Greenhouse and orchard growers need to loosen soil under low branches and between crop rows, where a tractor with a driver doesn't fit and where fumes and dust make a seat behind the machine unpleasant. They want a remote-controlled tracked rotary tiller. The operator walks beside it with a hand transmitter, and the tilled strip must wipe out the machine's own track marks.

We build farm machinery and sell it through dealers, who also do the repairs. A dealer's mechanic must be able to repair a track or a drive with ordinary tools. We expect to sell 500 machines a year at a dealer price of about €12,000. Tooling must pay for itself within three years at that volume. Assembly is by hand, with one overhead hoist.

The machine works in wet soil and dust, in greenhouse air of up to 40 °C, and on orchard slopes. Drives and the rotor must be guarded. There must be a stop button on the machine as well as on the transmitter.

| Need | Target or limit |
|---|---|
| Overall width | at most 1,450 mm |
| Height in work | at most 1,150 mm |
| Overall length | at most 2,750 mm |
| Mass | at most 900 kg |
| Mean ground pressure, tiller raised | at most 30 kPa |
| Tilled width | at least 900 mm, and wider than the tracks |
| Tilled depth in one pass | at least 100 mm |
| Blades above ground when raised | at least 250 mm |
| Tilling pace in firm loam | 1.5 km/h |
| Travel speed | at least 3 km/h |
| Slope, climbing and turning | 15° |
| All motion stops after loss of radio | within 1 s |
| Electrical supply | 12 V |

**Design reasoning**

**What the soil and the slope ask for**

Firm loam takes roughly 250 kJ per cubic metre to till. A strip 1.04 m wide and 0.126 m deep at 0.42 m/s needs 1.04 x 0.126 x 0.42 x 250 = 14 kW at the rotor. Travel and losses bring that to about 20 kW at the engine.

At the 900 kg limit the weight is 8.8 kN. Climbing 15° with a rolling resistance of 0.15 takes 3.6 kN, or 180 N m at each sprocket of 99.6 mm pitch radius. Turning adds about 190 N m a side at a friction of 0.7. Each track therefore needs some 370 N m.

For 30 kPa at 900 kg, the tracks must cover 0.29 m². With cleats 160 mm long, that means at least 920 mm of ground contact.

**Steel tracks that a dealer can mend**

A moulded rubber belt of that size runs quietly, but it is a closed loop and is replaced whole. I take agricultural roller chain, CA557, with forged cleats welded on wide attachments. It opens at a pin, costs less, and needs no mould. It is noisier and marks paving.

Twelve pairs of cast wheels hang in six rocking bogies, with 1,020 mm between the first and last axles. The rockers share the load on uneven ground, which fixed rollers wouldn't.

The front idler slides in the track beam against a recoil spring. When the track pulls astern with the 370 N m needed, the chain carries 370 / 0.0996 = 3.7 kN. Its lower run leaves the idler at about 33°, so the idler sees 3.7 x (1 + cos 33°) = 6.8 kN. A die spring of 509 N/mm, compressed 16 mm, holds 8.1 kN and stays still in normal work. At the motor's rated 450 N m the idler sees 8.3 kN, and the spring gives by less than half a millimetre. A stone can push it back 7 mm, to a stop tube.

The spring needs a window in the beam. A 22 mm strip of top wall runs past it, and the beams are S355. I estimate 190 MPa there at rated pull and 300 at peak, still to be tested.

**Steering by oil**

Steering clutches and brakes would need their own gearbox and an actuator for each lever. Two closed hydraulic loops give each track forward, reverse and stop from electric coils. That suits a radio, and every unit can be bought.

A 2 x 14 cc pump turns at 2,200 x 125 / 140 = 1,964 rpm. It feeds each 250 cc motor about 26 l/min, for 95 rpm after the motor's own leakage. The motors give 450 N m at 135 bar and 590 at 175, against the 370 needed. Their brakes are spring-applied, so they close when power fails.

The chain pull should not pass through a motor's own bearings. Each sprocket therefore has its own shaft in two 6207 bearings, inside a cast housing bolted to a welded drive plate.

**A low engine at a low price**

A water-cooled twin with a radiator would be smoother. The price decides for a single-cylinder, hopper-cooled diesel of 20 kW. Its cylinder lies flat, which keeps the float rod, the highest point, at 1,017 mm. It shakes more, weighs 190 kg and needs its water topped up.

Belts on the flywheel side drive the pump in front and the tiller gearbox behind. Engine and pump are bolted down, and each belt is set by a flat idler in a slot.

**A tiller that swings about its drive shaft**

A linkage with a cardan shaft needs room behind the gearbox for two joints and a sliding length. That makes the machine longer and puts the tiller's weight further back. Here the tiller swings about two cross tubes in line, held in three clamps, and the drive shaft runs inside the right one. The shaft stays in place as the tiller lifts, so it needs no universal joints.

A centre drive would leave a strip uncut under its case. I put the last chain at the right end instead.

The speed falls by 1.79 in the belts, 2 and 1.4 in the gears and 1.31 in the chain. That is 6.56 in all, and gives 335 rpm. The 65 N m left by the pump becomes about 400 N m at the rotor, or 14 kW. An electromagnetic clutch of 250 N m carries 87 x 1.79 = 156 N m at full engine power.

The drive shaft's square end floats in the last gear, because the clamps and the gearbox foot stand on a welded frame.

**Lifting and depth**

A 50/30 mm cylinder pulls to raise. At 120 bar its rod side gives 15.1 kN, and the shortest lever is 115 mm: 1.7 kN m. A tiller of about 140 kg with 30 kg of clinging soil, 0.45 m out, needs 0.75.

Down, the other side is open to the tank, and the tiller rides on a skid under the chain case. This needs no depth sensor. The skid lies 96.4 mm under the rotor axis and the blades reach 222.9, so the depth is about 126 mm in soil. The bolted rim beside the skid reaches 111 mm down and is only 14 mm thick. It cuts into soil, but on hard ground the tiller rides on it, and the depth is 112 mm.

**What 500 a year allows**

The frame is sawn tube and laser-cut S235 plate, which need no dies. Laser-cut sheet edges would cut a mechanic's hands, so they are deburred before painting. The clamp pads are milled and tapped in line after welding, so the frame's distortion doesn't reach the pivot. Wheels, rockers, housings and pulleys are sand-cast, since patterns are cheap at this volume. Shafts are turned, and the gears are hobbed and hardened. The curved bodywork is pressed, and the cleats are forged, since 82,000 a year pay for a die.

Engine, pump, motors, cylinder, valves, clutch, chains, bearings, lamps and radio are bought.

**Heat, hoses and wires**

Both motors at rated load give 2 x 450 x 9.95 = 9 kW. At 70 % efficiency the loops lose about 4 kW. The fan cooler sheds 0.1 kW/K, so the oil settles near 80 °C in 40 °C air.

The motor hoses run along the right of the engine and turn down behind the rear deck. The control box on the bulkhead has five keyed sockets in its underside, away from rain. The headlamp leads lie in a loose loop at the hood's hinge.

The stop button drops the relay that feeds the pump, brake, lift, clutch and fuel circuits.

**Putting it together and reaching it later**

The frame is welded, machined and painted first. Bogies, tensioners and final drives follow. The gearbox is closed at the bench, then bolted to its foot. The hoist lowers engine and pump from above, and the belts go on with their idlers slack. The tiller is built aside and clamped on, and its drive shaft is pushed in from the right. Tracks and bodywork come last.

For service the hood tips forward 65°, and a spanner reaches the track screw through the beam's window.

**Check against the brief**

- Width: met, 1,292 of 1,450 mm, over the chain case's breather.
- Height: met, 1,017 of 1,150 mm.
- Length: met, about 2,470 of 2,750 mm with the tiller level, the flap up and the idler fully forward.
- Mass: 780 kg planned, but the parts may add up to some 845 kg before fuel, oil, water and the track covers, which would weigh about 21 kg in 1.9 mm sheet. The margin is thin, and these may use it up; to be weighed. Only 34 kg is left for the fluids: if they need more, weight has to come out of the frame's and tiller's plates before release.
- Ground pressure: met, 8.83 kN / 0.326 m² = 27 kPa against 30, even at 900 kg.
- Tilled width: met, 1,044 mm against the 900 asked and 1,000 over the tracks.
- Depth: met, 112 mm on hard ground and about 126 mm in soil, against 100. It can't be set deeper, and the skid supports only the right end.
- Blade clearance: met, 285 mm against 250.
- Tilling pace: power just suffices on paper, with no reserve; to be tested. If it falls short, the engine must be stronger.
- Travel speed: 95 rpm x 15 x 41.4 mm = 3.5 km/h; to be tested.
- Slope: torque suffices; stability to be tested.
- Radio loss: the receiver has a failsafe; the time is to be tested. The tracks have brakes, but the rotor coasts once its clutch opens. Its run-down has to be worked out, and it needs a brake if that and the receiver's delay together pass 1 s.
- Heat at 40 °C: to be tested.
- Wet soil and dust: the rotor's bearings have cassette seals, the road wheels' only their own; their life is to be tested.
- Supply: met, 12 V.
- Guards: missed. Belts, tiller chain and the rotor's top are covered, but the tracks and their sprockets run open, and can draw a hand in where the chain meets the sprocket and the idler. Before release each track needs a cover over its sprocket, idler and upper run. Its shape has to be worked out round the idler's travel and the swinging tiller, with room for mud and stones, and for a spanner at the beam's window. The model doesn't have these covers yet. When the tiller is raised, the blades also stand bare over 100 mm below its side plates. A switch on the lift must then hold the clutch off, and is missing too.
- Stop buttons: on the machine and on the transmitter; to be tested.
- Dealer repairs: the track opens at a pin and the belts slacken with a spanner; to be tested.
- Price and tooling payback: not costed; parts, hours and tooling have to be priced before release. The single-cylinder engine, agricultural chain, bought hydraulics and plate frame serve it.

Other weak spots remain. The recoil spring's rate must be confirmed with its supplier, and the hood stay's end play needs checking. Nothing measures track speed, so the operator steers straight by eye.

design.py (build123d, millimetres) builds the pieces and their assembly, and ends with product, the parts list, where each made piece names the folder of its shop programs. Part 1 of 5:

FILE: design.py
import functools
import math
from collections import defaultdict

from build123d import *


# Remote-controlled crawler tiller. z is up, the nose points to -y, +x is the machine's left side.
# Places in the side view are (y, z). Turned pieces have their axis along z and are listed as steps (diameter, from, to).

# ---------------------------------------------------------------- stock
SKIN, GAUGE, SHEET, PLATE, THICK, HEAVY, SLAB = 1.21, 1.9, 3.04, 4.76, 6.35, 7.94, 9.53
HALF_INCH, BILLET = 12.7, 15.88
BOX_W, BOX_H, BOX_WALL, BOX_R = 50.8, 76.2, 3, 5  # frame tube
TUBE_D, TUBE_WALL = 69.85, 6.35  # pivot and rotor tube
CLEAR = {3: 3.4, 4: 4.5, 5: 5.5, 6: 6.6, 8: 9, 10: 11, 12: 13.5, 14: 15.5, 16: 17.5}  # clearance holes
DRAFT, CAST_R = 2, 3
B6205, B6207, B6010 = (25, 52, 15), (35, 72, 17), (50, 80, 16)  # bore, outside, width
SEAT_GRIP = 0.02  # N7 bearing seats
SEAT_6205, SEAT_6207 = B6205[1] - SEAT_GRIP, B6207[1] - SEAT_GRIP
SEAL_35, SEAL_38, SEAL_42, SEAL_50 = (35, 62, 7), (38, 62, 7), (42, 62, 14), (50, 72, 8)
GRIND_STOCK = 0.1  # a side
WASHERS = {10: (10.5, 20, 2), 14: (15, 28, 2.5), 16: (17, 30, 3)}  # ISO 7089
WELD_NUTS = {6: (11, 5), 8: (14, 6.5), 10: (17, 8)}  # DIN 929: across flats, height
LOCK_NUTS = {8: (17.9, 11.1), 10: (21.8, 13.5), 12: (26, 16.1), 16: (34.5, 20.3), 20: (42.8, 24.8)}  # DIN 6926: flange, height
END_WASHERS = {8: (30, 4, 20), 10: (40, 5, 20), 12: (44, 6, 25)}  # outside, thickness, length of the bolt
KEY_W, KEY_H, KEY_DEEP = KEY = (10, 8, 5)  # DIN 6885 for shafts over 30: width, height, depth of the seat
SMALL_KEY, KEY_HUB = (8, 7, 4), 3.3  # the same for a shaft of 30; depth in the hub

# ---------------------------------------------------------------- frame
FRAME_TOP = 308
FRAME_LOW, FRAME_Z = FRAME_TOP - BOX_H, FRAME_TOP - BOX_H / 2
TRACK_X, RAIL_X, RAIL_FRONT = 420, 235, -60
RAIL_IN, RAIL_OUT, BEAM_IN, BEAM_OUT = RAIL_X - BOX_W / 2, RAIL_X + BOX_W / 2, TRACK_X - BOX_W / 2, TRACK_X + BOX_W / 2
BEARERS, FLOOR_BEARER, OUTRIGGER_Y = (385, 800, 1046), 268, 1167
OUTRIGGER_FRONT, FRAME_REAR = OUTRIGGER_Y - BOX_W / 2, OUTRIGGER_Y + BOX_W / 2
OUTRIGGER_WALL, OUTRIGGER_R = THICK, 10  # heavy-walled, for the drive plates and the lift's lugs
TONGUE_PLAY = 0.5  # each side of the plates that are let in between the last bearer and the outrigger
BEAM_NOSE, BEAM_WINDOW, BEAM_SILL, SEAT_Y = 100, (262, 436), 256, 432
BEAM_STRIP, BEAM_WINDOW_R = 22, 10  # this much of the top wall runs on past the window: it carries the overhung idler, and leaves room for a spanner on the collar
BEAM_NIPPLE, BEAM_HOLES, BEAM_HOLE_Z, BEAM_HOLE_D = 208, (756, 831), 294, 10
BUMPER_Y, BUMPER_LOW, BUMPER_CORNER, BUMPER_BACK = -112, 222, 43, 110
BUMPER_HOLES, BUMPER_HOLE_Z, BUMPER_HOLE_D = (-143, -74, 74, 143), 265, 12
FLOOR_REAR, FLOOR_TOP = 270, FRAME_TOP + PLATE
SKID_X, SKID_W, SKID_RIB, ENGINE_FEET = (-130, 70), 60, 60, (460, 700)
CHEEK_X, CHEEK_LOW, DECK_TOP, DECK_REAR = 310, 212, 371, 1400  # the two drive plates and the deck between them
BULKHEAD_Y, BULKHEAD_HALF, BULKHEAD_TOP = 1026, 225, 745
BULKHEAD_BOLTS = [(-190, 715), (-60, 715), (60, 715), (190, 715)]
BULKHEAD_WINDOWS = [((47, 69), (-188.5, 350.5)), ((160, 50), (58, 347))]  # size and place, for the hoses and for the loom
BRACE_EDGE, BRACE_WINDOW = [(1186, FRAME_TOP), (1150, 520), (1060, 685)], ((90, 55), (1105, 352.5))
STAY_X, STAY_W, STAY_TOP = 262, 25, 533

# ---------------------------------------------------------------- running gear
PITCH, ROLLER_D, CHAIN_GAP, LINK_T, LINK_H = 41.4, 17.8, 20.2, 3.1, 23  # CA557 agricultural chain
WING_Z, WING_L, WING_GAP = 12.8, 72, 129  # the wings of its outer links, and the room between their lips
LIP_H, LIP_TOP = 12, 56  # the lips stand outside the road wheels' rims and keep the track under them
CLEAT_L, CLEAT_W, CLEAT_H, CLEAT_STUDS = 160, 27, 15, 76
CHAIN_Z = CLEAT_H + LINK_T + WING_Z
WHEEL_D, IDLER_D, SPOKES = 160, 226, 5
WHEEL_Z = CLEAT_H + LINK_T + WHEEL_D / 2
BOGIES, BOGIE_SPAN, BOGIE_Z, BOGIE_SWING = (320, 730, 1140), 200, 175, 8
IDLER, SPROCKET, SPROCKET_TEETH = (15, 270), (1325, 295), 15
BOSS_W, BOSS_D, BOSS_THROAT, HUB_OUT = 50, 66, 45, 63
# hub diameter, rim from, rim to, rim depth, spoke width
ROAD_WHEEL, IDLER_WHEEL, SPOKE_T = (44, 41, 63, 10, 16), (52, 27, 49, 18, 26), 10
AXLE = [(16, -87, -58), (24.96, -58, -25), (25.01, -25, -10), (30, -10, 10), (25.01, 10, 25), (24.96, 25, 58), (16, 58, 87)]
ROCKER_W, ROCKER_WEB, ROCKER_HORN, PIVOT_D, PIVOT_BOSS = 127, 16, 65, 20, 48
BRACKET_L, BRACKET_IN, BRACKET_R = 140, 128, 8
BOGIE_PIN = [(30, -5, 0), (19.92, 0, 141.2), (16, 141.2, 169)]  # longer than the bracket, so that the nut draws up on its shoulder
GREASE_WAY = 40  # where the grease leaves the pin
GUSSETS, GUSSET, LOW_GUSSET = ((-66,), (-45, 25), (-45, 25)), (31, 66), 17
SHANK_W, SHANK_H, SHANK_L, TENSION_TRAVEL = 44, 69.4, 195, 30
ROD_Z, ROD_L, ROD_FROM = 279, 320, 163
RECOIL_HOLE, RECOIL_ROD, RECOIL_FREE, RECOIL_FITTED, RECOIL_RATE, RECOIL_COILS = 40, 20, 152, 136, 509, 11
RECOIL_TRAVEL, STOP_TUBE = 7, (19.05, 1.2)  # the tube inside the spring ends its travel
SPRING_WASHER = (17, 40, 6)  # DIN 7349
SPRING_GUIDE = [(RECOIL_HOLE, -6, 0), (30, 0, 10)]  # from the face of the seat
STOP_FOOT = 2  # the tube stands on a shoulder in the guide, set with retaining compound
SPRING_GUIDE_BORE = [(STOP_TUBE[0] + 0.15, SPRING_GUIDE[0][1], STOP_FOOT), (16.5, STOP_FOOT, SPRING_GUIDE[-1][2])]

# final drive, z measured from the machine's middle
MOTOR_X, MOTOR_PCD, MOTOR_PILOT, MOTOR_SHAFT = 244, 106, 82.55, 58  # SAE A flange
AXLE_HOUSING = [(130, MOTOR_X, CHEEK_X), (90, CHEEK_X, 392)]
AXLE_HOUSING_BORE = [(MOTOR_PILOT + 0.05, MOTOR_X, 252), (SEAT_6207, 252, 331), (62, 331, 363), (SEAT_6207, 363, 392)]
HOUSING_PCD = 112
DRIVE_SHAFT = [(56, 252, 311), (45, 311, 314), (35.01, 314, 380), (34.95, 380, 450), (20, 450, 484)]
DRIVE_SOCKET = [(32.03, 252, 305)]
DRIVE_SPACER, DRIVE_SPACER_BORE = [(44, 331, 363)], [(35.2, 331, 363)]
SPROCKET_HUB = [(45, 380, 382), (50, 382, 400), (100, 400, TRACK_X - BILLET / 2), (49.8, TRACK_X - BILLET / 2, 454)]
SPROCKET_HUB_BORE, SPROCKET_PCD, DRIVE_KEY = [(35, 380, 454)], 82, (392, 448)

# ---------------------------------------------------------------- engine and tiller drive
CRANK, PUMP, FLYWHEEL_X = (500, 505), (190, 430), 200
ENGINE_BASE = FRAME_TOP + SLAB
PIVOT = (1500, 443)  # the tiller swings about its drive tube
GEAR_SLOPE, GEAR_X = 25, 85
STAGE_1, STAGE_2, BACKLASH = (3, 20, 40), (4, 25, 35), 0.25  # module, pinion, wheel
LAY_S = STAGE_2[0] * (STAGE_2[1] + STAGE_2[2]) / 2
INPUT_S = LAY_S + STAGE_1[0] * (STAGE_1[1] + STAGE_1[2]) / 2
INPUT = (PIVOT[0] - INPUT_S * math.cos(math.radians(GEAR_SLOPE)), PIVOT[1] + INPUT_S * math.sin(math.radians(GEAR_SLOPE)))
CASE_R, CASE_WALL, CASE_DEEP, CASE_FACE, CASE_LUG, CASE_PAD = (82, 64), 7, 45, 74, 14, 56
CASE_SEAT_PLAY, CASE_SEAT_LIMITS = 0.02, (-0.02, 0.01)  # H7 bearing seats, for outer rings whose load stands still
CASE_BOLTS = [(s, k * y) for k in (1, -1) for s, y in ((0, 103), (85, 96), (160, 89), (235, 80))]
CASE_DOWELS, CASE_PLUG, COIL_SCREWS = [(-101, 0), (INPUT_S + 83, 0)], (62, 20), [(INPUT_S, 46), (INPUT_S, -46)]
FOOT_BOLTS, FOOT_FACE, FOOT_LINE = CASE_BOLTS[1:4], 12, [(55, 86.6), (215, 72.8), (262, 62)]  # beyond this line three lugs are milled to sit on the foot
INPUT_SHAFT = [(35.01, -62, -45), (44, -45, 6), (66, 6, 38), (44, 38, 45), (35.01, 45, 76), (34.97, 76, 90), (29.98, 90, 158)]  # the clutch seats on the last shoulder
LAY_SHAFT, LAY_KEY, INPUT_KEY = [(35.01, -62, 62)], (-40, 40), (100, 150)
LAY_WHEEL, LAY_PINION = [(46, 0, 7), (126, 7, 37), (46, 37, 45)], [(46, -45, -41), (108, -41, -1), (46, -1, 0)]
OUTPUT_GEAR = [(50.02, -78, -45), (58, -45, -40), (148, -40, -2), (58, -2, 45), (50.02, 45, 78)]
# The cross shaft's square floats in the gear, so that welded clamps and foot may be 2 off the line.
SQUARE, SQUARE_PLAY, SQUARE_R, SQUARE_CAP, CAP_GRIP = 28, 0.3, 2, (40, 7), 0.1
OUTPUT_BORE = [(SQUARE_CAP[0], -78, -45), (SQUARE, -45, 15), (SQUARE_CAP[0], 15, 78)]
GROOVE_PITCH, GROOVE_TOP, GROOVE_DEEP, GROOVE_ANGLE, GROOVE_RISE = 19, 17, 14, 38, 4.2  # B section
GROOVES = [FLYWHEEL_X + 12.5 + k * GROOVE_PITCH for k in range(5)]
ENGINE_PD, PUMP_PD, INPUT_PD = 125, 140, 224
PULLEY_OUT, CLUTCH_FACE, CLUTCH_PCD, ENGINE_PCD = GROOVES[-1] + 12.5, 238, 100, 56
PUMP_X, PUMP_BOLTS, PUMP_KEY, PUMP_FEET = 172, 106, (6, 2.8), [(125, 160), (125, 220)]
TAIL_BOLTS, TAIL_FEET, PUMP_BRACKET_W, PUMP_BRACKET_TOP = 60, [(-186, 160), (-186, 220)], 112, 740
# Each belt has an idler on the back of its slack run: place, width, and the ends of its slot. At one the belt passes over a rim; the other takes up 2 % or more of a new belt.
PUMP_IDLER, TILLER_IDLER, IDLER_PULLEY_D, BELT_BACK = ((335, 504), 42, (485, 550)), ((1090, 493), 62, (410, 540)), 110, GROOVE_RISE + 2.5
PUMP_GUARD, GUARD_TOP, GUARD_JOINT = [(238, FRAME_TOP), (246, 440), (291, 522), (300, 570)], 574, 404
BELT_GUARD = [(GUARD_JOINT, 560), (432, GUARD_TOP), (1416, GUARD_TOP), (1434, 535), (1434, 380), (1265, 380), (FRAME_REAR, 322)]
GUARD_LIP, GUARD_LUGS, GUARD_RAIL_BOLTS = 16, [((BEARERS[1], FRAME_TOP), 90), ((1418, 469), 167.5)], [(430, 533), (OUTRIGGER_Y - 1, 545)]
PULLEY_GUARD, PULLEY_GUARD_X, PULLEY_GUARD_BOLTS = [(1352, DECK_TOP), (1398, DECK_TOP), (1440, 450), (1440, 585), (1392, 650)], (165, 304), [(185, 1372), (275, 1372)]

# ---------------------------------------------------------------- tiller
SIDE_X, ARM_SLOPE, LIFT_RANGE = 560, 17, (-35, 25)
SIDE_OUT = SIDE_X + HEAVY
DRIVE_PITCH, DRIVE_TEETH, DRIVE_LINKS, ROTOR_ARM = 25.4, (13, 17), 52, 467  # 16B chain
ROTOR = (PIVOT[0] + ROTOR_ARM * math.cos(math.radians(ARM_SLOPE)), PIVOT[1] - ROTOR_ARM * math.sin(math.radians(ARM_SLOPE)))
CLAMP_X, CLAMP_W, CLAMP_DEEP, CLAMP_H, CLAMP_BOLTS, STUD_L, CLAMP_PLAY = 305, 31.75, 47.625, 130, 100, 130, 0.7
PAD_T, CLAMP_HOLE, CLAMP_CUP = 15, 12.3, (14, 6.5)  # the pads are milled and tapped in line once they are welded; the grease passes beside the stud
MIDDLE_CLAMP = -53  # beside the lift arms
CLAMPS = (CLAMP_X + CLAMP_W / 2, -CLAMP_X - CLAMP_W / 2, MIDDLE_CLAMP)
FLANGE_D, FLANGE_PCD, FLANGE_BOLTS, TUBE_ENDS, COLLAR_D = 160, 138, 8, {1: 215, -1: 2}, 92
TILLER_HOOD, HOOD_LAP, HOOD_BEAM = [(1628, 392), (1618, 522), (1728, 580), (1998, 641)], 10, (38.1, 38.1, 3, 5)
LINER_LEDGE = 15  # apron and strips stand out this far beside the liner, for its welds
TAB_BOLTS = [(1750, 528), (1750, 493)]
HOOD_BOLTS = [(1646, 410), (1642, 470), (1672, 526), (1750, 563), (1830, 581), (1900, 597), (1962, 611), *TAB_BOLTS]
SIDE_PLATE = [(1480, 521), (1724, 588), (1990, 648), (2045, 650), (2116, 612), (2116, 520), (2094, 330), (1995, 232), (1915, 236), (1820, 282), (1490, 364)]
FLAP_HINGE, FLAP_ARM, FLAP_SLOPE, FLAP_SWING, FLAP_BAR = (2030, 612), 64, 49, 35, 15.875
FLAP_KNEE, FLAP_FOOT, SPRING_PIN, SPRING_X = 215, (2205, 345), (2070, 378), 586
FLAP_GAP, SLOT_PLAY = 1, 1.5  # each side of the flap; round its bar
SPRING_STUD = [(FLAP_BAR, SIDE_OUT + 5, SPRING_X - 10), (10, SPRING_X - 10, SPRING_X + 10), (FLAP_BAR, SPRING_X + 10, SPRING_X + 13)]
FLAP_SPRING = dict(wire=2.5, outer=18, active_coils=52, free_length=155, fitted_length=175)
# A housing stands on a spigot in the side plate. From the soil outward it holds a seal, the bearing and a circlip
HOUSING_PILOT, HOUSING_BOLTS, BEARING_FROM = 84, 108, 8
HOUSING = [(HOUSING_PILOT - 0.06, -7.5, 0), (128, 0, 12.5), (86, 12.5, 36)]
HOUSING_BORE = [(SEAL_42[1], HOUSING[0][1], BEARING_FROM), (SEAT_6207, BEARING_FROM, HOUSING[-1][2])]
O_RING, O_RING_GROOVE = (80, 2), (80.9, -5, -2.5)
# DIN 472 72 x 2.5
BORE_CLIP_T = 2.5  # ring thickness
BORE_CLIP_LUG = 7.8  # height of the lugs, across the ring
BORE_CLIP_B = 6.4  # ring's width opposite the gap
BORE_CLIP_HOLE = 3  # plier holes
BORE_CLIP_GROOVE = 75  # groove diameter
BORE_CLIP_GAP = 9.6  # gap between the lugs, fitted
BORE_GROOVE = (BORE_CLIP_GROOVE, BEARING_FROM + B6207[2], BEARING_FROM + B6207[2] + 2.65)
BEARING_X, SPROCKET_X = SIDE_OUT + BEARING_FROM, 606
SPROCKET_SPACER = [(44, BEARING_X + B6207[2], SPROCKET_X)]
SPROCKET_SPACER_BORE = [(35.2, *SPROCKET_SPACER[0][1:])]
ROTOR_HALF, BLADES, BLADE_STEP, BLADE_TURN = 530, 24, 44, 165
LEFT_STUB = [(57, 495, ROTOR_HALF), (76, ROTOR_HALF, SIDE_X - 2), (SEAL_42[0], SIDE_X - 2, BEARING_X), (35.01, BEARING_X, 594)]
RIGHT_STUB = LEFT_STUB[:3] + [(35.01, BEARING_X, SPROCKET_X - 1), (31.97, SPROCKET_X - 1, 645)]
CROSS_SHAFT = [(37.5, -105, -28), (38.1, -28, 552), (SEAL_38[0], 552, BEARING_X), *RIGHT_STUB[3:]]
END_KEY, CHAIN_X, DRIVE_ROLLER = (607.5, 643.5), 638, 15.88  # two keys, opposite each other, in each sprocket
# The chain's lower, slack run is pressed in by a shoe that a screw sets from outside. Places are along the arm and across it
SHOE_PIVOT, SHOE_CROWN, SHOE_R, SHOE_ENDS, SHOE_SCREW, SHOE_BOSS = (150, -61), 245, 250, (185, 310), 265, (22, 14)
SHOE_POST = [(22.225, SIDE_X, CHAIN_X - 6.5), (15.95, CHAIN_X - 6.5, CHAIN_X + 10)]
# DIN 471 16 x 1
POST_CLIP_T = 1  # ring thickness
POST_CLIP_LUG = 3.7  # height of the lugs, across the ring
POST_CLIP_B = 2.2  # ring's width opposite the gap
POST_CLIP_HOLE = 1.7  # plier holes
POST_CLIP_WIDE = 3.4  # width of a lug, along the ring
POST_CLIP_GROOVE = 15.2  # groove diameter
POST_CLIP_GAP = 3.3  # gap between the lugs, fitted
POST_GROOVE = (POST_CLIP_GROOVE, CHAIN_X + 6.5, CHAIN_X + 7.6)
SOCKET, SOCKET_TOP, BLADE_BOLT = (41.275, 15.875, 4.5), 96, 72
BLADE_W, BLADE_ROOT, BLADE_KNEE, BLADE_SWEEP = 32, 40, (128, -2), 48
KNIFE_W, KNIFE_L, KNIFE_R, KNIFE_BEND, KNIFE_WING, BEVEL, BEVEL_LAND = 44, 58, 28, 65, 45, 22, 1
GUARD_R, GUARD_RIM, GUARD_OUT, GUARD_PLUG, GUARD_VENT = (72, 87), 24, 662, (1842, 306), (1610, 425)
SKID_FROM, SKID_WRAP, SKID_SPAN = 330, 90, (598, 675)  # the skid under the chain case carries the lowered tiller
GASKET_SHEET, GASKET = 1.5, 1.2  # as cut, and squeezed
LIFT_X, LIFT_ARM, LIFT_LEAN, CYLINDER_BASE = -100, 145, 4, (1075, 622)
LIFT_EYE = (PIVOT[0] - LIFT_ARM * math.sin(math.radians(LIFT_LEAN)), PIVOT[1] + LIFT_ARM * math.cos(math.radians(LIFT_LEAN)))
CYLINDER_CLOSED, CYLINDER_STROKE, FORK = 355, 150, 31
LIFT_PIN = [(34, -5, 0), (24.9, 0, 50.6), (16, 50.6, 78)]  # longer than the fork

# ---------------------------------------------------------------- oil and electrics
TANK_X, TANK_Y, TANK_TOP = (-304, -212), (560, 1000), 636
TANK_FILLER, TANK_PORTS = 640, [(0, 360), (0, 555), (1, 580)]  # y of the filler; end and height of suction, cooler return and lift return
TANK_DRAIN = (-286, 326)
VALVE, VALVE_SIZE, VALVE_BOLTS = (-258, 1305), (80, 70, 55), [(-30, -24), (30, -24), (-30, 24), (30, 24)]
PUMP_BODY, PUMP_HALF, PUMP_END, PUMP_SECTIONS, BRAKE_COIL = (-105, 122), 55, -148, (85, -25), 30
COOLER_Y, COOLER_Z, COOLER_BOLTS, COOLER_PORTS = (146, 196), (615, 835), [(171, 640), (171, 720)], (-85, -125)
FAN_D, FAN_AT, FAN_Y, FAN_MOTOR = 200, ((PUMP_X + PUMP_END) / 2, sum(COOLER_Z) / 2), 250, (80, 272)
BATTERY, BATTERY_SIZE, STRAP_W, STRAP_FOOT, TRAY_LIP = (-39, 38), (242, 175, 190), 30, 30, 30
BOARD_AT, BOARD, BOARD_HOLES, BOARD_LIFT = (75, 520), (180, 110, 2.4), (170, 100), 10
BOX, BOX_WALL_T, BOX_LID, BOX_GASKET, LID_SCREWS, BOX_FEET = (222, 146, 74), 3, 6, (2, 1.6), (206, 130), (238, 100)  # the gasket as cut, and squeezed
SOCKETS, SOCKET_Z, SOCKET_IN, PLUG_LENGTH = {"signals": -80, "lamps": -40, "power": 0, "engine": 40, "coils": 80}, 52, 15, 50
SOCKET_SEAL = (22, 27, 1.5)  # bore, outside, free thickness
HEADERS, HEADER_Y, HEADER_H = {**SOCKETS, "coils": 72}, -25, 13  # Molex Mini-Fit headers, each above its socket
SIGNAL_HEADER_H = 10  # the signals have a Molex Micro-Fit 3.0
POWER_PITCH, POWER_PEGS = 10, [(k * 15.73, HEADER_Y + 2.05) for k in (1, -1)]
SHELF_Z, SHELF_HALF, SHELF_REAR, SHELF_RIB = 754, 185, 1400, (80, 1300)
STOP_AT, KEY_AT, KNOB_AT, RADIO_AT, LEVER_AT = (-105, 1330), (105, 1330), (0, 1370), (45, 1290), (155, 1125)
LEVER_L, GRIP_L, GRIP_BORE, LEVER_SWING = 228, 133, 15.4, 20
LEVER_POST, FRICTION_WASHER = [(25.4, -12, 128), (15.95, 128, 148), (12, 148, 171)], (16, 25, 1.5)
LEVER_HUB, LEVER_HUB_BORE = [(31, 0, 20)], [(16, 0, 20)]
LEVER_ARM, LEVER_ARM_W, LEVER_STOP, LEVER_STOP_R, SHEATH_X = 44, 16, (12.7, 21), 34, -56
BOWDEN_AT = (LEVER_AT[0] + SHEATH_X - 42, LEVER_AT[1] + LEVER_ARM)


# ---------------------------------------------------------------- sketches and features that many pieces share
def polar(radius, degrees, centre=(0, 0)):
    return (centre[0] + radius * math.cos(math.radians(degrees)), centre[1] + radius * math.sin(math.radians(degrees)))


def circle_of(pcd, count, start=0, centre=(0, 0)):
    return [polar(pcd / 2, start + 360 * k / count, centre) for k in range(count)]


def corners(size, centre=(0, 0)):
    return [(centre[0] + i * size[0] / 2, centre[1] + j * size[1] / 2) for i, j in ((1, 1), (-1, 1), (-1, -1), (1, -1))]


def contour(steps, inside=False, edge=0.5):
    """(radius, z) along a row of steps, with a lead-in chamfer on every outside corner."""
    way, points = -1 if inside else 1, []
    for k, (d, z0, z1) in enumerate(steps):
        for z, other, on in ((z0, k - 1, 1), (z1, k + 1, -1)):
            rise = way * (d - steps[other][0]) / 2 if 0 <= other < len(steps) else edge * 2
            corner = [(d / 2 - way * edge, z), (d / 2, z + on * edge)] if rise > edge * 1.5 and edge else [(d / 2, z)]
            points += corner[::on]
    return points


def spun(points):
    """Revolves a (radius, z) outline about z."""
    with BuildSketch(Plane.XZ, mode=Mode.PRIVATE) as section:
        Polygon(*points, align=None)
    return Solid.revolve(section.sketch.face(), 360, Axis.Z)


def turned(steps, bore=(), edge=0.5):
    """A turned body; a bore that doesn't run through starts at the low end."""
    low, high = steps[0][1], steps[-1][2]
    if not bore:
        return spun(contour(steps, edge=edge) + [(0, high), (0, low)])
    inner = contour(bore, True, edge)
    if bore[-1][2] < high:
        inner = inner[:-2] + [(bore[-1][0] / 2, bore[-1][2]), (0, bore[-1][2]), (0, high)]
    return spun(contour(steps, edge=edge) + inner[::-1])


def rod(d, start, end):
    start, end = Vector(start), Vector(end)
    return Solid.make_cylinder(d / 2, (end - start).length, Plane(start, z_dir=end - start))


def brick(x, y, z, radius=0):
    """A block between limits; radius rounds all its edges."""
    block = Solid.make_box(x[1] - x[0], y[1] - y[0], z[1] - z[0], Plane((x[0], y[0], z[0])))
    return block.fillet(radius, block.edges()) if radius else block


def bores(places, d, z0=-200, z1=800):
    """Takes holes along z out of the part being built."""
    add([rod(d, (*p, z0), (*p, z1)) for p in places], mode=Mode.SUBTRACT)


def tapped(places, d, face, depth):
    """Blind tapped holes along z from a face (depth is signed), drilled three pitches deeper."""
    core, past = d - THREAD_PITCH[d], math.copysign(3 * THREAD_PITCH[d], depth)
    bores(places, d, face, face + depth)
    bores(places, core, face, face + depth + past)


def key_seat(d, span, turns=(0,), size=KEY):
    """Mills round-ended key seats in a shaft, so many degrees round from +x."""
    width, _, deep = size
    with BuildSketch(Plane.YZ.offset(d / 2 - deep), mode=Mode.PRIVATE) as seat:
        with Locations((0, sum(span) / 2)):
            SlotOverall(span[1] - span[0], width, rotation=90)
    for turn in turns:
        extrude(seat.sketch.rotate(Axis.Z, turn), amount=deep + 5, mode=Mode.SUBTRACT)


def keyway(d, z0, z1, width=KEY_W, deep=KEY_HUB):
    add(brick((0, d / 2 + deep), (-width / 2, width / 2), (z0, z1)), mode=Mode.SUBTRACT)


def racetrack(a, ra, b, rb):
    """The face that a band round two circles encloses."""
    slope = math.degrees(math.atan2(b[1] - a[1], b[0] - a[0]))
    spread = math.degrees(math.acos((ra - rb) / math.dist(a, b)))
    p, q, r, s = polar(ra, slope + spread, a), polar(ra, slope - spread, a), polar(rb, slope - spread, b), polar(rb, slope + spread, b)
    return Face(Wire([Edge.make_three_point_arc(p, polar(-ra, slope, a), q), Edge.make_line(q, r),
                      Edge.make_three_point_arc(r, polar(rb, slope, b), s), Edge.make_line(s, p)]))


def wrap(wheels):
    """A band drawn anticlockwise round (centre, radius); a negative radius bears on its back. For each wheel: where the band meets it, as an angle, and how far it is wrapped."""
    leave = [math.degrees(math.atan2(b[1] - a[1], b[0] - a[0]) - math.asin((rb - ra) / math.dist(a, b))) - 90 for (a, ra), (b, rb) in zip(wheels, wheels[1:] + wheels[:1])]
    return [(centre, r, on, (off - on) % math.copysign(360, r)) for (centre, r), on, off in zip(wheels, leave[-1:] + leave, leave)]


def idler_slot(idler):
    """The upright slot in which a belt idler is set."""
    (y, _), _, (low, high) = idler
    with BuildSketch(mode=Mode.PRIVATE) as opening:
        with Locations((y, (low + high) / 2)):
            SlotCenterToCenter(high - low, CLEAR[12], rotation=90)
    return opening.sketch


def outline(points, radius=0):
    """A polygon's face, its corners rounded."""
    face = Face(Wire.make_polygon(points))
    face = face if face.normal_at().Z > 0 else Face(Wire.make_polygon(points[::-1]))
    return face.fillet_2d(radius, face.vertices()) if radius else face


def beside(points, gap):
    """A line of points moved to its left by gap."""
    ways = [(Vector(b) - Vector(a)).normalized() for a, b in zip(points, points[1:])]
    out = []
    for p, u, v in zip(points, ways[:1] + ways, ways + ways[-1:]):
        shift = Vector(0, 0, 1).cross(u + v) / (1 + u.dot(v)) * gap
        out.append((p[0] + shift.X, p[1] + shift.Y))
    return out


def bent(points, t, radius):
    """The section of a bent sheet: one face along points, the other t to their left; radius is the inner one."""
    sides = (points, beside(points, t))
    face = outline(sides[0] + sides[1][::-1])
    for k in range(1, len(points) - 1):
        left = (Vector(points[k]) - Vector(points[k - 1])).cross(Vector(points[k + 1]) - Vector(points[k])).Z > 0
        inner = radius[k - 1] if isinstance(radius, list) else radius
        for side, r in zip(sides, (inner + t, inner) if left else (inner, inner + t)):
            face = face.fillet_2d(r, [face.vertices().sort_by_distance(side[k])[0]])
    return face


def flat_plate(face, t, holes=()):
    """A laser-cut plate on z = 0; holes are (diameter, places)."""
    with BuildPart(mode=Mode.PRIVATE) as plate:
        extrude(face, amount=t, dir=(0, 0, 1))
        for d, places in holes:
            bores(places, d)
    return plate.part


def box_tube(length, w=BOX_W, h=BOX_H, wall=BOX_WALL, r=BOX_R):
    """A sawn length of rectangular tube along x from 0, w along y and h along z."""
    with BuildPart(mode=Mode.PRIVATE) as tube:
        with BuildSketch(Plane.YZ):
            RectangleRounded(w, h, r)
            if r > wall:
                RectangleRounded(w - 2 * wall, h - 2 * wall, r - wall, mode=Mode.SUBTRACT)
            else:
                Rectangle(w - 2 * wall, h - 2 * wall, mode=Mode.SUBTRACT)
        extrude(amount=length)
    return tube.part


def round_tube(length, d=TUBE_D, wall=TUBE_WALL):
    with BuildPart(mode=Mode.PRIVATE) as tube:
        with BuildSketch():
            Circle(d / 2)
            Circle(d / 2 - wall, mode=Mode.SUBTRACT)
        extrude(amount=length)
    return tube.part


def gear_face(module, teeth):
    """Involute teeth of 20 degrees, the first on +x."""
    pitch_r, pressure = module * teeth / 2, math.radians(20)
    base, tip, root = pitch_r * math.cos(pressure), pitch_r + module, pitch_r - 1.25 * module
    involute = lambda r: math.tan(a := math.acos(min(base / r, 1))) - a
    half = lambda r: math.degrees((math.pi * module - BACKLASH) / 4 / pitch_r + involute(pitch_r) - involute(r))
    start = max(base, root + 0.4 * module)
    radii, foot, edges = [start + (tip - start) * (k / 4) ** 1.5 for k in range(5)], half(start) + math.degrees(0.08 * module / root), []
    for k in range(teeth):
        a = 360 * k / teeth
        up, down = [polar(r, a - half(r)) for r in radii], [polar(r, a + half(r)) for r in radii[::-1]]
        edges += [Edge.make_line(polar(root, a - foot), up[0]), Edge.make_spline(up), Edge.make_line(up[-1], down[0]), Edge.make_spline(down),
                  Edge.make_line(down[-1], polar(root, a + foot)), Edge.make_line(polar(root, a + foot), polar(root, a + 360 / teeth - foot))]
    return Face(Wire(edges))


def pitch_radius(pitch, teeth):
    return pitch / 2 / math.sin(math.pi / teeth)


def sprocket_face(pitch, roller, teeth):
    """Chain teeth with a roller's seat on +x."""
    seat, radius, edges = roller / 2 + 0.1, pitch_radius(pitch, teeth), []
    for k in range(teeth):
        a, b = 360 * k / teeth, 360 * (k + 1) / teeth
        here, there, chord = polar(radius, a), polar(radius, b), (a + b) / 2 + 90
        rise = lambda t: polar(pitch - seat, chord + 180 + t, there)
        fall = lambda t: polar(pitch - seat, chord - t, here)
        edges += [Edge.make_three_point_arc(polar(seat, a - 90 - 180 / teeth, here), polar(radius - seat, a), rise(0)),
                  Edge.make_three_point_arc(rise(0), rise(14), rise(28)), Edge.make_line(rise(28), fall(28)),
                  Edge.make_three_point_arc(fall(28), fall(14), fall(0))]
    return Face(Wire(edges))


THREAD_PITCH = {3: 0.5, 4: 0.7, 5: 0.8, 6: 1, 8: 1.25, 10: 1.5, 12: 1.75, 14: 2, 16: 2, 20: 2.5}

# ---------------------------------------------------------------- bodywork sizes
SEAM = 0.1  # root gap of the butt welds between panels
# Stations across a panel: crown (y, z), foot (y, z); then half width and depth under the crown of the shoulder,
# of the upper and the lower crease of the side flare; half width at the foot; how far the shoulder's round reaches.
HOOD_ROWS = [
    (-100, 290, 330, 290, 244, 38, 254, 272, 259, 317, 261, 95),
    (-100, 400, 345, 400, 244, 38, 254, 272, 263, 320, 266, 95),
    (-100, 510, 370, 510, 244, 38, 254, 272, 270, 327, 275, 95),
    (-94, 590, 420, 548, 245, 40, 261, 290, 280, 338, 289, 90),
    (-62, 685, 480, 574, 245, 47, 264, 283, 285, 328, 295, 76),
    (-16, 768, 530, 590, 241, 47, 264, 287, 285, 335, 295, 58),
    (34, 817, 580, 594, 239, 45, 265, 268, 285, 316, 295, 40),
    (120, 868, 636, 596, 238, 44, 266, 252, 286, 294, 297, 34),
    (235, 908, 690, 597, 238, 46, 267, 222, 287, 266, 297, 32),
    (410, 934, 752, 598, 238, 47, 268, 174, 288, 220, 298, 32),
    (650, 943, 824, 598, 238, 42, 268, 126, 288, 165, 299, 32),
    (880, 933, 880, 598, 238, 37, 268, 98, 288, 134, 299, 32),
]
COWL_ROWS = [
    (850, 933, 850, 668, 238, 37, 268, 98, 288, 134, 295, 32),
    (960, 924, 960, 668, 238, 36, 266, 98, 287, 132, 294, 32),
    (1070, 902, 1055, 668, 238, 30, 263, 92, 286, 120, 293, 28),
    (1140, 845, 1105, 668, 234, 20, 256, 58, 285, 76, 292, 20),
    (1195, 788, 1160, 668, 222, 8, 250, 16, 284, 24, 291, 12),
    (1280, 771, 1250, 668, 215, 5, 248, 8, 283, 13, 290, 12),
    (1420, 762, 1365, 668, 215, 5, 248, 8, 282, 13, 289, 12),
    (1485, 738, 1400, 666, 215, 5, 248, 8, 282, 13, 289, 12),
    (1518, 668, 1418, 660, 215, 5, 248, 8, 282, 13, 289, 12),
]
CREASE = 22  # reach of the rounds at the two creases
NOSE_FOOT, NOSE_SEAM, HOOD_REAR, HOOD_SILL, COWL_SILL = 316, 122, 858, 694, 680
BROW = [(-150, 808), (55, 808), (92, 800), (113, 782), (NOSE_SEAM, 752)]  # the seam between nose and hood
WAIST = [(NOSE_SEAM, 642), (450, 617)]  # the seam between hood and cheek
CHEEK_EDGE = [(285, 522), (240, 440), (232, NOSE_FOOT)]
FUEL_HOLE, FUEL_HOLE_D = (-20, 410), 134  # (x, y)
HOPPER_HOLE, HOPPER_HOLE_SIZE, HOPPER_HOLE_R = (-24, 705), (142, 122), 12
RIM_DEEP, RIM_SLOPE, RIM_LAND, RIM_R = 11, 35, 3, 6  # both openings are pierced in the floor of a dish, which leaves them a turned-down rim
COWL_SLOT = (1000, 60, 806, {1: 220, -1: 170})  # y, width, lower end, inner end on each side
LAMP = [(84, 582), (150, 578), (208, 584), (236, 620), (243, 690), (240, 748), (221, 778), (178, 760), (130, 706), (98, 640)]  # (x, z)
LAMP_GLASS = [(101, 595), (150, 592), (202, 597), (222, 624), (229, 690), (226, 745), (217, 764), (187, 749), (142, 698), (111, 635)]
LAMP_WINDOW = [(99, 594), (198, 594), (212, 630), (214, 700), (208, 752), (184, 745), (140, 696), (110, 640)]
LAMP_BACK, LAMP_LEAD, LAMP_SCREWS = 108, (165, 660), [(125, 612), (192, 612), (192, 718)]
UPPER_GRILLE, UPPER_GRILLE_R = [(58, 578), (68, 640), (88, 710), (114, 768)], 8  # half outline (x, z), and the radius of its corners
LOWER_GRILLE = (368, 502, 62)  # from z, to z, back to y
GRILLE_SLOT, GRILLE_PITCH = (5.5, 25), (11, 31)
GRILLE_FACE, GRILLE_HALF = [(-86, 566), (15, 779)], (70, 126)  # the upper grille: foot and head, and its half width there
GRILLE_FRONT, GRILLE_KNEE, GRILLE_BEND, GRILLE_RADII, GRILLE_END = -96, 88, 14, (600, 90), 100  # the lower grille in plan
HINGE, HINGE_BOLTS, HOOD_SWING, RIB_X = (-121, 319), [(-32, 289), (32, 289)], 65, 20
PROP_X, PROP_W, PROP_FOOT, PROP_HEAD, PROP_LUG = -214, 30, 95, 577, 26  # the slotted stay of the hood
LATCH, LATCH_REACH, LATCH_SWING = (886, 758), 44, 80
COVER = [(292, 518), (598, 670), (1384, 670), (1452, 518)]  # face of a side cover
COVER_X, COVER_LEAN, COVER_IN = 340, 7, 297
COVER_BOLTS, COVER_SEAT = [(834, 594), (1198, 594)], 322
LEDGE, LEDGE_Y, LEDGE_PAD = (40, 62), 880, (20, 2)  # the shut hood rests on a ledge of the cowl


def eased(rows, count):
    """Rows at even steps along the crown, on curves that pass through the given ones without overshoot."""
    steps = [math.dist(a[:2], b[:2]) for a, b in zip(rows, rows[1:])]
    rates = [[(v - u) / h for u, v in zip(a, b)] for a, b, h in zip(rows, rows[1:], steps)]
    slopes = [rates[0], *([2 * p * q / (p + q) if p * q > 0 else 0 for p, q in zip(a, b)] for a, b in zip(rates, rates[1:])), rates[-1]]
    out = []
    for i in range(count):
        s, k = i * sum(steps) / (count - 1), 0
        while k < len(steps) - 1 and s > steps[k]:
            s, k = s - steps[k], k + 1
        t, h = s / steps[k], steps[k]
        out.append([(1 + 2 * t) * (1 - t) ** 2 * a + t * (1 - t) ** 2 * h * p + t * t * (3 - 2 * t) * b + t * t * (t - 1) * h * q
                    for a, b, p, q in zip(rows[k], rows[k + 1], slopes[k], slopes[k + 1])])
    return out


def station(row):
    """The tangent polygon of half a station, from the crown to the foot: one point at each end of a round, one at its corner."""
    y, z, foot_y, foot_z, xs, ds, x1, d1, x2, d2, x3, reach = row
    crown, down = Vector(0, y, z), Vector(0, foot_y - y, foot_z - z)
    at = lambda x, depth: crown + Vector(x, 0, 0) + down.normalized() * depth
    corners = [at(xs / 2.6, 0), at(xs, ds), at(x1, d1), at(x2, d2), at(x3, down.length)]
    points = [crown, corners[0]]
    for k, r in ((1, reach), (2, CREASE), (3, CREASE)):
        back, on = corners[k - 1] - corners[k], corners[k + 1] - corners[k]
        share = lambda side: 1 / math.hypot(side.length / r, 1.2 if k == 1 and side is back else 2.1)
        points += [corners[k] + back * share(back), corners[k], corners[k] + on * share(on)]
    return points + [corners[4]]


@functools.cache
def hull(name, wall=0.0):
    """The solid under the outer face of the hood or the cowl, or under a face that lies wall further in."""
    rows = eased(*{"hood": (HOOD_ROWS, 30), "cowl": (COWL_ROWS, 26)}[name])
    net, wires = [station(row) for row in rows], []
    for k, half in enumerate(net):
        before, after = net[max(k - 1, 0)], net[min(k + 1, len(net) - 1)]
        square = Vector(1, 0, 0).cross(half[-1] - half[0]).normalized()
        moved = []
        for i, p in enumerate(half):
            sides = [(b - a).normalized() for a, b in zip(half[max(i - 1, 0):i + 1], half[max(i - 1, 0) + 1:i + 2])]
            along = sum(sides, Vector()).normalized()
            inward = square.cross(along)
            lean = abs(along.cross(after[i] - before[i]).normalized().dot(inward))
            moved.append(p + inward * (wall / lean / along.dot(sides[0])))
        other = [Vector(-p.X, p.Y, p.Z) for p in moved]
        spans = [(0, 3), (2, 5), (4, 6), (5, 8), (7, 9), (8, 11), (10, 12)]
        edges = [Edge.make_bezier(*side[a:b]) for side in (moved, other) for a, b in spans]
        wires.append(Wire([*edges, Edge.make_line(moved[-1], other[-1])]))
    return Solid.make_loft(wires)


def across(points, x0=-400, x1=400):
    """A side-view outline drawn through from x0 to x1."""
    with BuildPart(mode=Mode.PRIVATE) as prism:
        with BuildSketch(Plane.YZ.offset(x0)):
            Polygon(*points, align=None)
        extrude(amount=x1 - x0, dir=(1, 0, 0))
    return prism.part


def panel(name, region, wall=0.0):
    """The sheet of that hull, wall under its outer face, within a region."""
    return (hull(name, wall) & region) - hull(name, wall + SKIN)


def shifted(points, dy=0.0, dz=0.0):
    return [(y + dy, z + dz) for y, z in points]


def front_prism(points, y0, y1, smooth=False):
    with BuildPart(mode=Mode.PRIVATE) as prism:
        with BuildSketch(Plane.XZ.offset(-y0)):
            if smooth:
                with BuildLine():
                    Spline(*points[:7], tangents=[(1, -0.1), (-1, 0.15)])
                    Spline(*points[6:], points[0], tangents=[(-1, 0.15), (-0.15, -1)])
                make_face()
            else:
                Polygon(*points, align=None)
        extrude(amount=y1 - y0, dir=(0, 1, 0))
    return prism.part


UPPER_WINDOW = UPPER_GRILLE + [(-x, z) for x, z in reversed(UPPER_GRILLE)]
LOWER_WINDOW = [(-150, LOWER_GRILLE[0]), (LOWER_GRILLE[2] - 10, LOWER_GRILLE[0]), (LOWER_GRILLE[2], LOWER_GRILLE[0] + 10),
                (LOWER_GRILLE[2], LOWER_GRILLE[1] - 10), (LOWER_GRILLE[2] - 10, LOWER_GRILLE[1]), (-150, LOWER_GRILLE[1])]
BADGE_SLOTS, BADGE_SLOT = [(-40, 530), (40, 530)], (16, 7)


def hood_openings(grow=0.0):
    """The two openings' outlines about their middles."""
    return {FUEL_HOLE: Face(Wire.make_circle(FUEL_HOLE_D / 2 + grow)), HOPPER_HOLE: outline(corners([size + 2 * grow for size in HOPPER_HOLE_SIZE]), HOPPER_HOLE_R + grow)}


@functools.cache
def hood_form(wall=0.0):
    """The hood's hull with its two dishes."""
    grow = RIM_LAND + wall * math.tan(math.radians(45 - RIM_SLOPE / 2))
    with BuildPart(mode=Mode.PRIVATE) as form:
        add(hull("hood", wall))
        for place, floor in hood_openings(grow).items():
            point, normal = on_skin("hood", (*place, 1100), (0, 0, -1))
            plane = Plane(point - normal * (RIM_DEEP + wall), x_dir=Vector(0, 1, 0).cross(normal), z_dir=normal)
            extrude(plane * floor, amount=2 * RIM_DEEP, taper=-RIM_SLOPE, mode=Mode.SUBTRACT)
            fillet(form.edges(Select.LAST).filter_by(lambda e: min(plane.to_local_coords(e @ u).Z for u in (0, 1)) > RIM_DEEP / 3 and e.center().Z > point.Z - 30), RIM_R - wall)
    return form.part


def make_hood():
    edge = [*shifted(BROW, SEAM, SEAM), *shifted(WAIST, SEAM), (625, HOOD_SILL), (HOOD_REAR, HOOD_SILL), (HOOD_REAR, 1000), (-150, 1000)]
    with BuildPart() as hood:
        add((hood_form() & across(edge)) - hood_form(SKIN))
        for place, opening in hood_openings().items():
            extrude(Pos(*place, 850) * opening, amount=150, mode=Mode.SUBTRACT)
    return hood.part


def make_nose():
    with BuildPart() as nose:
        add(panel("hood", across([*BROW, (NOSE_SEAM, NOSE_FOOT), (-150, NOSE_FOOT)])))
        add(across(LOWER_WINDOW), mode=Mode.SUBTRACT)
        extrude(Plane.XZ.offset(-100) * outline(UPPER_WINDOW, UPPER_GRILLE_R), amount=250, dir=(0, -1, 0), mode=Mode.SUBTRACT)
        for side in (1, -1):
            add(front_prism([(side * x, z) for x, z in LAMP_WINDOW], -150, LAMP_BACK), mode=Mode.SUBTRACT)
        with BuildSketch(Plane.XZ.offset(50)):
            with Locations(*BADGE_SLOTS):
                SlotOverall(*BADGE_SLOT)
        extrude(amount=100, mode=Mode.SUBTRACT)
    return nose.part


@functools.cache
def make_left_cheek():
    with BuildPart() as cheek:
        edge = [*shifted(WAIST, SEAM, -SEAM), *CHEEK_EDGE, (NOSE_SEAM + SEAM, NOSE_FOOT)]
        add(panel("hood", across(edge, 200, 400)))
    return cheek.part


def make_right_cheek():
    with BuildPart() as cheek:
        add(mirror(make_left_cheek(), Plane.YZ, mode=Mode.PRIVATE))
    return cheek.part


def cowl_slot(side):
    """An air slot over the cowl's shoulder, as the cutter that is run in from the side."""
    y, width, low, inner = COWL_SLOT
    with BuildPart(mode=Mode.PRIVATE) as slot:
        with BuildSketch(Plane.YZ.offset(side * inner[side])):
            with Locations((y, low + 100)):
                SlotOverall(200, width, rotation=90)
        extrude(amount=side * 150)
    return slot.part


def on_skin(name, start, way, wall=0.0):
    """Where a line meets a hull, and the outward normal there."""
    return min(hull(name, wall).find_intersection_points(Axis(start, way)), key=lambda hit: (hit[0] - Vector(start)).length)

def cowl_holes():
    """Openings for the lever's post and cable, the stop button, the key, the lift switch and the receiver."""
    return [(*on_skin("cowl", (*p, 1100), (0, 0, -1)), d) for p, d in ((LEVER_AT, 38), (BOWDEN_AT, 20), (STOP_AT, 46), (KEY_AT, 36), (KNOB_AT, 34), (RADIO_AT, 44))]


def make_cowl():
    with BuildPart() as cowl:
        add(panel("cowl", across([(HOOD_REAR + 6, COWL_SILL), (1550, COWL_SILL), (1550, 1000), (HOOD_REAR + 6, 1000)])))
        for side in (1, -1):
            add(cowl_slot(side), mode=Mode.SUBTRACT)
        for point, normal, d in cowl_holes():
            add(rod(d, point - normal * 15, point + normal * 15), mode=Mode.SUBTRACT)
    return cowl.part


@functools.cache
def cover_form(wall=0.0):
    """The solid under a side cover: a leaning face with rounded flanges and two bolt dimples."""
    (y0, z0), top_front, top_rear, (y1, _) = COVER
    run_on = lambda a, b: (a[0] + (a[0] - b[0]) * 0.2, a[1] + (a[1] - b[1]) * 0.2)
    face = Plane((COVER_X, 0, z0), (0, 1, 0), (math.cos(math.radians(COVER_LEAN)), 0, math.sin(math.radians(COVER_LEAN))))
    with BuildPart(mode=Mode.PRIVATE) as form:
        with BuildSketch(Plane.YZ.offset(COVER_X + 10)) as face_line:
            Polygon(run_on(COVER[3], top_rear), top_rear, top_front, run_on(COVER[0], top_front), align=None)
            offset(amount=-wall - 3, kind=Kind.INTERSECTION)
            fillet(face_line.vertices().group_by(Axis.Y)[-1], 30 - wall)
        extrude(amount=-(COVER_X + 30 - COVER_IN), taper=-7)
        split(bisect_by=face.offset(-wall), keep=Keep.BOTTOM)
        rim = form.faces().sort_by(Axis.X)[-1].edges().filter_by(lambda e: e.center().Z > z0)
        fillet(rim, 9 - wall)
        for y, z in COVER_BOLTS:
            with Locations(Plane.YZ.offset(COVER_SEAT + SKIN - wall) * Location((y, z))):
                Cone(13 + wall * 0.27, 48 + wall * 0.27, 20, align=(Align.CENTER, Align.CENTER, Align.MIN), mode=Mode.SUBTRACT)
    return form.part


@functools.cache
def make_left_cover():
    with BuildPart() as cover:
        add(cover_form() - cover_form(SKIN))
        add(across([(0, COVER[0][1]), (1600, COVER[0][1]), (1600, 800), (0, 800)], COVER_IN, 400), mode=Mode.INTERSECT)
        with BuildSketch(Plane.YZ.offset(COVER_IN)):
            with Locations(*COVER_BOLTS):
                Circle(4.5)
        extrude(amount=50, mode=Mode.SUBTRACT)
    return cover.part


def make_right_cover():
    with BuildPart() as cover:
        add(mirror(make_left_cover(), Plane.YZ, mode=Mode.PRIVATE))
    return cover.part


def make_lamp_carrier():
    """Ties the nose's sides together and takes lamps and upper grille."""
    low, high = GRILLE_FACE[0][1] - 10, GRILLE_FACE[1][1] + 8
    edge = [(on_skin("hood", (400, LAMP_BACK, z), (-1, 0, 0), SKIN)[0].X - 0.15, z) for z in (low, 600, 640, 680, 715)] + [(205, 760), (135, high)]
    with BuildPart() as carrier:
        extrude(outline(edge + [(-x, z) for x, z in edge[::-1]]), amount=SHEET)
        extrude(outline([(-75, low + 30), (75, low + 30), (130, high - 30), (-130, high - 30)], 12), amount=SHEET, mode=Mode.SUBTRACT)
        bores([(k * x, z) for k in (1, -1) for x, z in LAMP_SCREWS], CLEAR[5])
        bores([(k * LAMP_LEAD[0], LAMP_LEAD[1]) for k in (1, -1)], 20)
    return carrier.part


def make_nose_rib():
    """Leads the hinge's load past the lower grille into the nose."""
    low, high, clear = LOWER_GRILLE[0] - 12, LOWER_GRILLE[1] + 12, GRILLE_FRONT + 1.5
    skin = lambda z: (on_skin("hood", (RIB_X + SHEET, -300, z), (0, 1, 0), SKIN)[0].Y + 0.1, z)
    foot = NOSE_FOOT + SHEET
    edge = [skin(foot), skin(low), (clear, low), (clear, high), skin(high), skin(high + 32), (clear + 10, high + 32), (clear + 28, low + 40), (clear + 28, foot)]
    return flat_plate(outline(edge), SHEET)


def make_nose_sill():
    """Stiffens the foot of the nose behind the hinge."""
    front = [(x, on_skin("hood", (x, -300, NOSE_FOOT), (0, 1, 0), SKIN)[0].Y + 0.1) for x in (50, 100, 130, 155, 175, 190)]
    half = front + [(front[-1][0], front[-1][1] + 12), (150, GRILLE_FRONT + 32)]
    return flat_plate(outline(half + [(-x, y) for x, y in half[::-1]]), SHEET)


PROP_PINS = [(PROP_FOOT, FLOOR_TOP + PROP_LUG), (LAMP_BACK + SHEET + PROP_LUG, PROP_HEAD)]


def make_stay_lug():
    return flat_plate(outline([(0, -20), (0, 20), (PROP_LUG + 12, 11), (PROP_LUG + 12, -11)]), PLATE, [(8.4, [(PROP_LUG, 0)])])


def make_hood_stay():
    """Along x from its pin on the floor; the end of the slot stops the open hood, 22 degrees past its balance."""
    foot, head = (Vector(p) - Vector(HINGE) for p in PROP_PINS)
    shut, opened = ((head.rotate(Axis.Z, swing) - foot).length for swing in (0, HOOD_SWING))
    with BuildPart() as stay:
        with BuildSketch():
            with Locations((opened / 2 + 2, 0)):
                SlotCenterToCenter(opened + 4, PROP_W)
            SlotCenterPoint(((shut + opened) / 2 - 3, 0), (opened - 0.25, 0), 10.5, mode=Mode.SUBTRACT)
            Circle(5.2, mode=Mode.SUBTRACT)
        extrude(amount=SLAB)
    return stay.part


def make_upper_grille():
    """A slotted face whose two flanges reach back to the lamp carrier."""
    foot, head = GRILLE_FACE
    slope = Vector(0, head[0] - foot[0], head[1] - foot[1])
    face = Plane((0, *foot), x_dir=(1, 0, 0), z_dir=Vector(1, 0, 0).cross(slope))
    with BuildPart() as grille:
        extrude(Plane.YZ * bent([(LAMP_BACK, head[1]), head, foot, (LAMP_BACK, foot[1])], SKIN, 2), amount=GRILLE_HALF[1], both=True)
        for side in (1, -1):
            waste = [(side * GRILLE_HALF[0], -30), (side * GRILLE_HALF[0], 12), (side * GRILLE_HALF[1], slope.length - 12), (side * 200, slope.length - 12), (side * 200, -30)]
            extrude(face * outline(waste), amount=5, both=True, mode=Mode.SUBTRACT)
            add(brick(sorted((side * GRILLE_HALF[0], side * 200)), (-150, 150), (foot[1] - 5, foot[1] + 6)), mode=Mode.SUBTRACT)
        with BuildSketch(face):
            for row in range(7):
                height = 24 + row * GRILLE_PITCH[1]
                half = GRILLE_HALF[0] - 12 + (GRILLE_HALF[1] - GRILLE_HALF[0]) * (height - 24) / slope.length
                with Locations((0, height)):
                    with GridLocations(GRILLE_PITCH[0], 0, (2 * int(half / GRILLE_PITCH[0]) + 1) // 2 * 2 + row % 2, 1):
                        SlotOverall(*GRILLE_SLOT[::-1], rotation=90)
        extrude(amount=3, both=True, mode=Mode.SUBTRACT)
    return grille.part


def grille_plan():
    """The outer face of the lower grille in plan: its ends lie on the nose's sides."""
    point, normal = on_skin("hood", (400, GRILLE_END, 435), (-1, 0, 0), SKIN + 0.15)
    knee = (GRILLE_KNEE, GRILLE_FRONT)
    along, rise = -normal.Y / normal.X, math.tan(math.radians(GRILLE_BEND))
    x = (point.X + along * (knee[1] - rise * knee[0] - point.Y)) / (1 - along * rise)
    half = [knee, (x, knee[1] + rise * (x - knee[0])), (point.X, point.Y)]
    return [(-x, y) for x, y in half[::-1]] + half


def make_lower_grille():
    """A slotted band, rolled to follow the nose."""
    low, high, back = LOWER_GRILLE
    crown, corner = GRILLE_RADII
    section = bent(grille_plan(), SKIN, [corner, crown, crown, corner])
    run = Wire(section.edges().sort_by(SortBy.LENGTH)[2:].filter_by(lambda e: not section.is_inside(e @ 0.5 + ((e @ 0.5) - Vector(0, 100)).normalized() * 0.5)))
    with BuildPart() as grille:
        extrude(Pos(0, 0, low - 10) * section, amount=high - low + 20)
        slots = []
        for row in range(4):
            count = int((run.length - 2 * (GRILLE_END - back)) / GRILLE_PITCH[0]) - row % 2
            for k in range(count):
                u = 0.5 + (k - (count - 1) / 2) * GRILLE_PITCH[0] / run.length
                place = Plane(run @ u + Vector(0, 0, (low + high) / 2 + (row - 1.5) * GRILLE_PITCH[1]), x_dir=run % u, z_dir=(run % u).cross(Vector(0, 0, 1)))
                slots.append(Solid.make_box(*GRILLE_SLOT, 6, place.shift_origin(place.from_local_coords((-GRILLE_SLOT[0] / 2, -GRILLE_SLOT[1] / 2, 0))).offset(-3)))
        add(slots, mode=Mode.SUBTRACT)
    return grille.part


@functools.cache
def headlamp():
    """The left headlamp as sold: reflector body, bezel, lens and amber side light."""
    whole, window = (front_prism(points, -150, LAMP_BACK + 8, smooth=True) for points in (LAMP, LAMP_GLASS))
    bowls = [((158, -48, 636), 41), ((190, 6, 716), 21)]
    with BuildPart(mode=Mode.PRIVATE) as body:
        neck = beside([LAMP_WINDOW[-1], *LAMP_WINDOW, LAMP_WINDOW[0]], 1)[1:-1]
        add((hull("hood", -3) & whole) - (hull("hood", -0.2) - front_prism(neck, -150, LAMP_BACK)))
        for centre, radius in bowls:
            add(Solid.make_sphere(radius, Plane(centre)) + rod(2 * radius - 1, centre, Vector(centre) - Vector(0, 80, 0)), mode=Mode.SUBTRACT)
        add(rod(16, Vector(bowls[0][0]) + Vector(0, 8, 0), Vector(bowls[0][0]) + Vector(0, 45, 0)))
        add([rod(5, (x, LAMP_BACK - 12, z), (x, LAMP_BACK, z)) for x, z in LAMP_SCREWS], mode=Mode.SUBTRACT)
    glass = (hull("hood", -6) & whole) - hull("hood", -3)
    return body.part, glass - window, glass & window, Solid.make_sphere(12, Plane(Vector(bowls[1][0]) + Vector(0, 9, 0)))


def make_lamp_part(k, side):
    with BuildPart() as part:
        add(headlamp()[k] if side > 0 else headlamp()[k].mirror(Plane.YZ))
    return part.part


def make_hinge_fixed():
    """The leaf on the bumper, with the outer knuckles and the pin."""
    with BuildPart() as leaf:
        add(brick((-54, 54), (BUMPER_Y - 5, BUMPER_Y), (272, HINGE[1] - 8)))
        for side in (1, -1):
            add(rod(15, (side * 25.5, *HINGE), (side * 54, *HINGE)))
            add(brick(sorted((side * 25.5, side * 54)), (BUMPER_Y - 6, BUMPER_Y - 1), (HINGE[1] - 12, HINGE[1])))
        add(rod(8, (-50, *HINGE), (50, *HINGE)))
        add([rod(CLEAR[8], (x, BUMPER_Y - 6, z), (x, BUMPER_Y, z)) for x, z in HINGE_BOLTS], mode=Mode.SUBTRACT)
    return leaf.part


def make_hinge_moving():
    """The leaf on the nose."""
    nose = HOOD_ROWS[0][0] - 0.05
    with BuildPart() as leaf:
        add(rod(15, (-25, *HINGE), (25, *HINGE)))
        add(brick((-25, 25), (HINGE[0], nose), (HINGE[1] - 2, HINGE[1] + 3)))
        add(brick((-25, 25), (nose - 3, nose), (HINGE[1], HINGE[1] + 22)))
        add(rod(8.2, (-30, *HINGE), (30, *HINGE)), mode=Mode.SUBTRACT)
    return leaf.part


def make_latch_base():
    """Hood latch, on z = 0 with its pivot along y; the lever reaches toward +x."""
    with BuildPart() as base:
        add(brick((-20, 12), (-13, 13), (0, 2)))
        for side in (1, -1):
            add(brick((-7, 7), sorted((side * 10.3, side * 13)), (0, 15)))
        add(rod(4, (0, -13, 9), (0, 13, 9)))
    return base.part


def make_latch_lever():
    with BuildPart() as lever:
        add(rod(10, (0, -10, 9), (0, 10, 9)))
        add(brick((0, LATCH_REACH + 18), (-10, 10), (5, 8)))
        add(brick((LATCH_REACH + 15, LATCH_REACH + 18), (-10, 10), (5, 15)))
        add(rod(4.1, (0, -11, 9), (0, 11, 9)), mode=Mode.SUBTRACT)
        add(brick((LATCH_REACH - 5, LATCH_REACH + 4), (-6, 6), (0, 20)), mode=Mode.SUBTRACT)
    return lever.part


def make_latch_keeper():
    with BuildPart() as keeper:
        add(brick((LATCH_REACH - 10, LATCH_REACH + 14), (-13, 13), (0, 5)))
        add(brick((LATCH_REACH - 2, LATCH_REACH + 4), (-5, 5), (0, 10)))
    return keeper.part


def make_cowl_shelf():
    """Welded into the cowl and bolted to the bulkhead; it carries lever, stop button, switches and receiver."""
    y, low = BULKHEAD_Y + PLATE, COWL_SILL + 10
    edge = [(on_skin("cowl", (400, y + SHEET, z), (-1, 0, 0), SKIN)[0].X - 0.15, z) for z in (low, SHELF_Z - 16)]
    with BuildPart() as shelf:
        extrude(Plane.YZ * bent([(SHELF_REAR, SHELF_Z), (y, SHELF_Z), (y, low)], SHEET, 4), amount=SHELF_HALF, both=True)
        add(front_prism(edge + [(-x, z) for x, z in edge[::-1]], y, y + SHEET))
        add([rod(CLEAR[8], (x, y, z), (x, y + SHEET, z)) for x, z in BULKHEAD_BOLTS], mode=Mode.SUBTRACT)
        bores([STOP_AT, KEY_AT, KNOB_AT, RADIO_AT], 22.4, SHELF_Z - 10, SHELF_Z)
        bores([LEVER_AT], LEVER_POST[0][0] + 0.3, SHELF_Z - 10, SHELF_Z)
    return shelf.part


def make_shelf_rib():
    """Between the shelf and its front wall."""
    y, top = BULKHEAD_Y + PLATE + SHEET, SHELF_Z - SHEET
    return flat_plate(outline([(y, COWL_SILL + 12), (y + 20, COWL_SILL + 12), (SHELF_RIB[1], top - 8), (SHELF_RIB[1], top), (y + 5, top), (y, top - 5)]), SHEET)


def make_hood_ledge():
    return flat_plate(outline(corners(LEDGE, (0, 16 - LEDGE[1] / 2)), 5), SHEET)


def make_shelf_doubler():
    """Under the shelf, about the lever's post."""
    front = BULKHEAD_Y + PLATE + SHEET + 4 - LEVER_AT[1]
    return flat_plate(outline([(-50, front), (28, front), (28, 30), (-28, 30)], 4), THICK, [(LEVER_POST[0][0] + 0.3, [(0, 0)])])


# ---------------------------------------------------------------- frame
RAIL_L = OUTRIGGER_FRONT - RAIL_FRONT
BEAM_L = FRAME_REAR - BEAM_NOSE


def make_rail():
    return box_tube(RAIL_L)
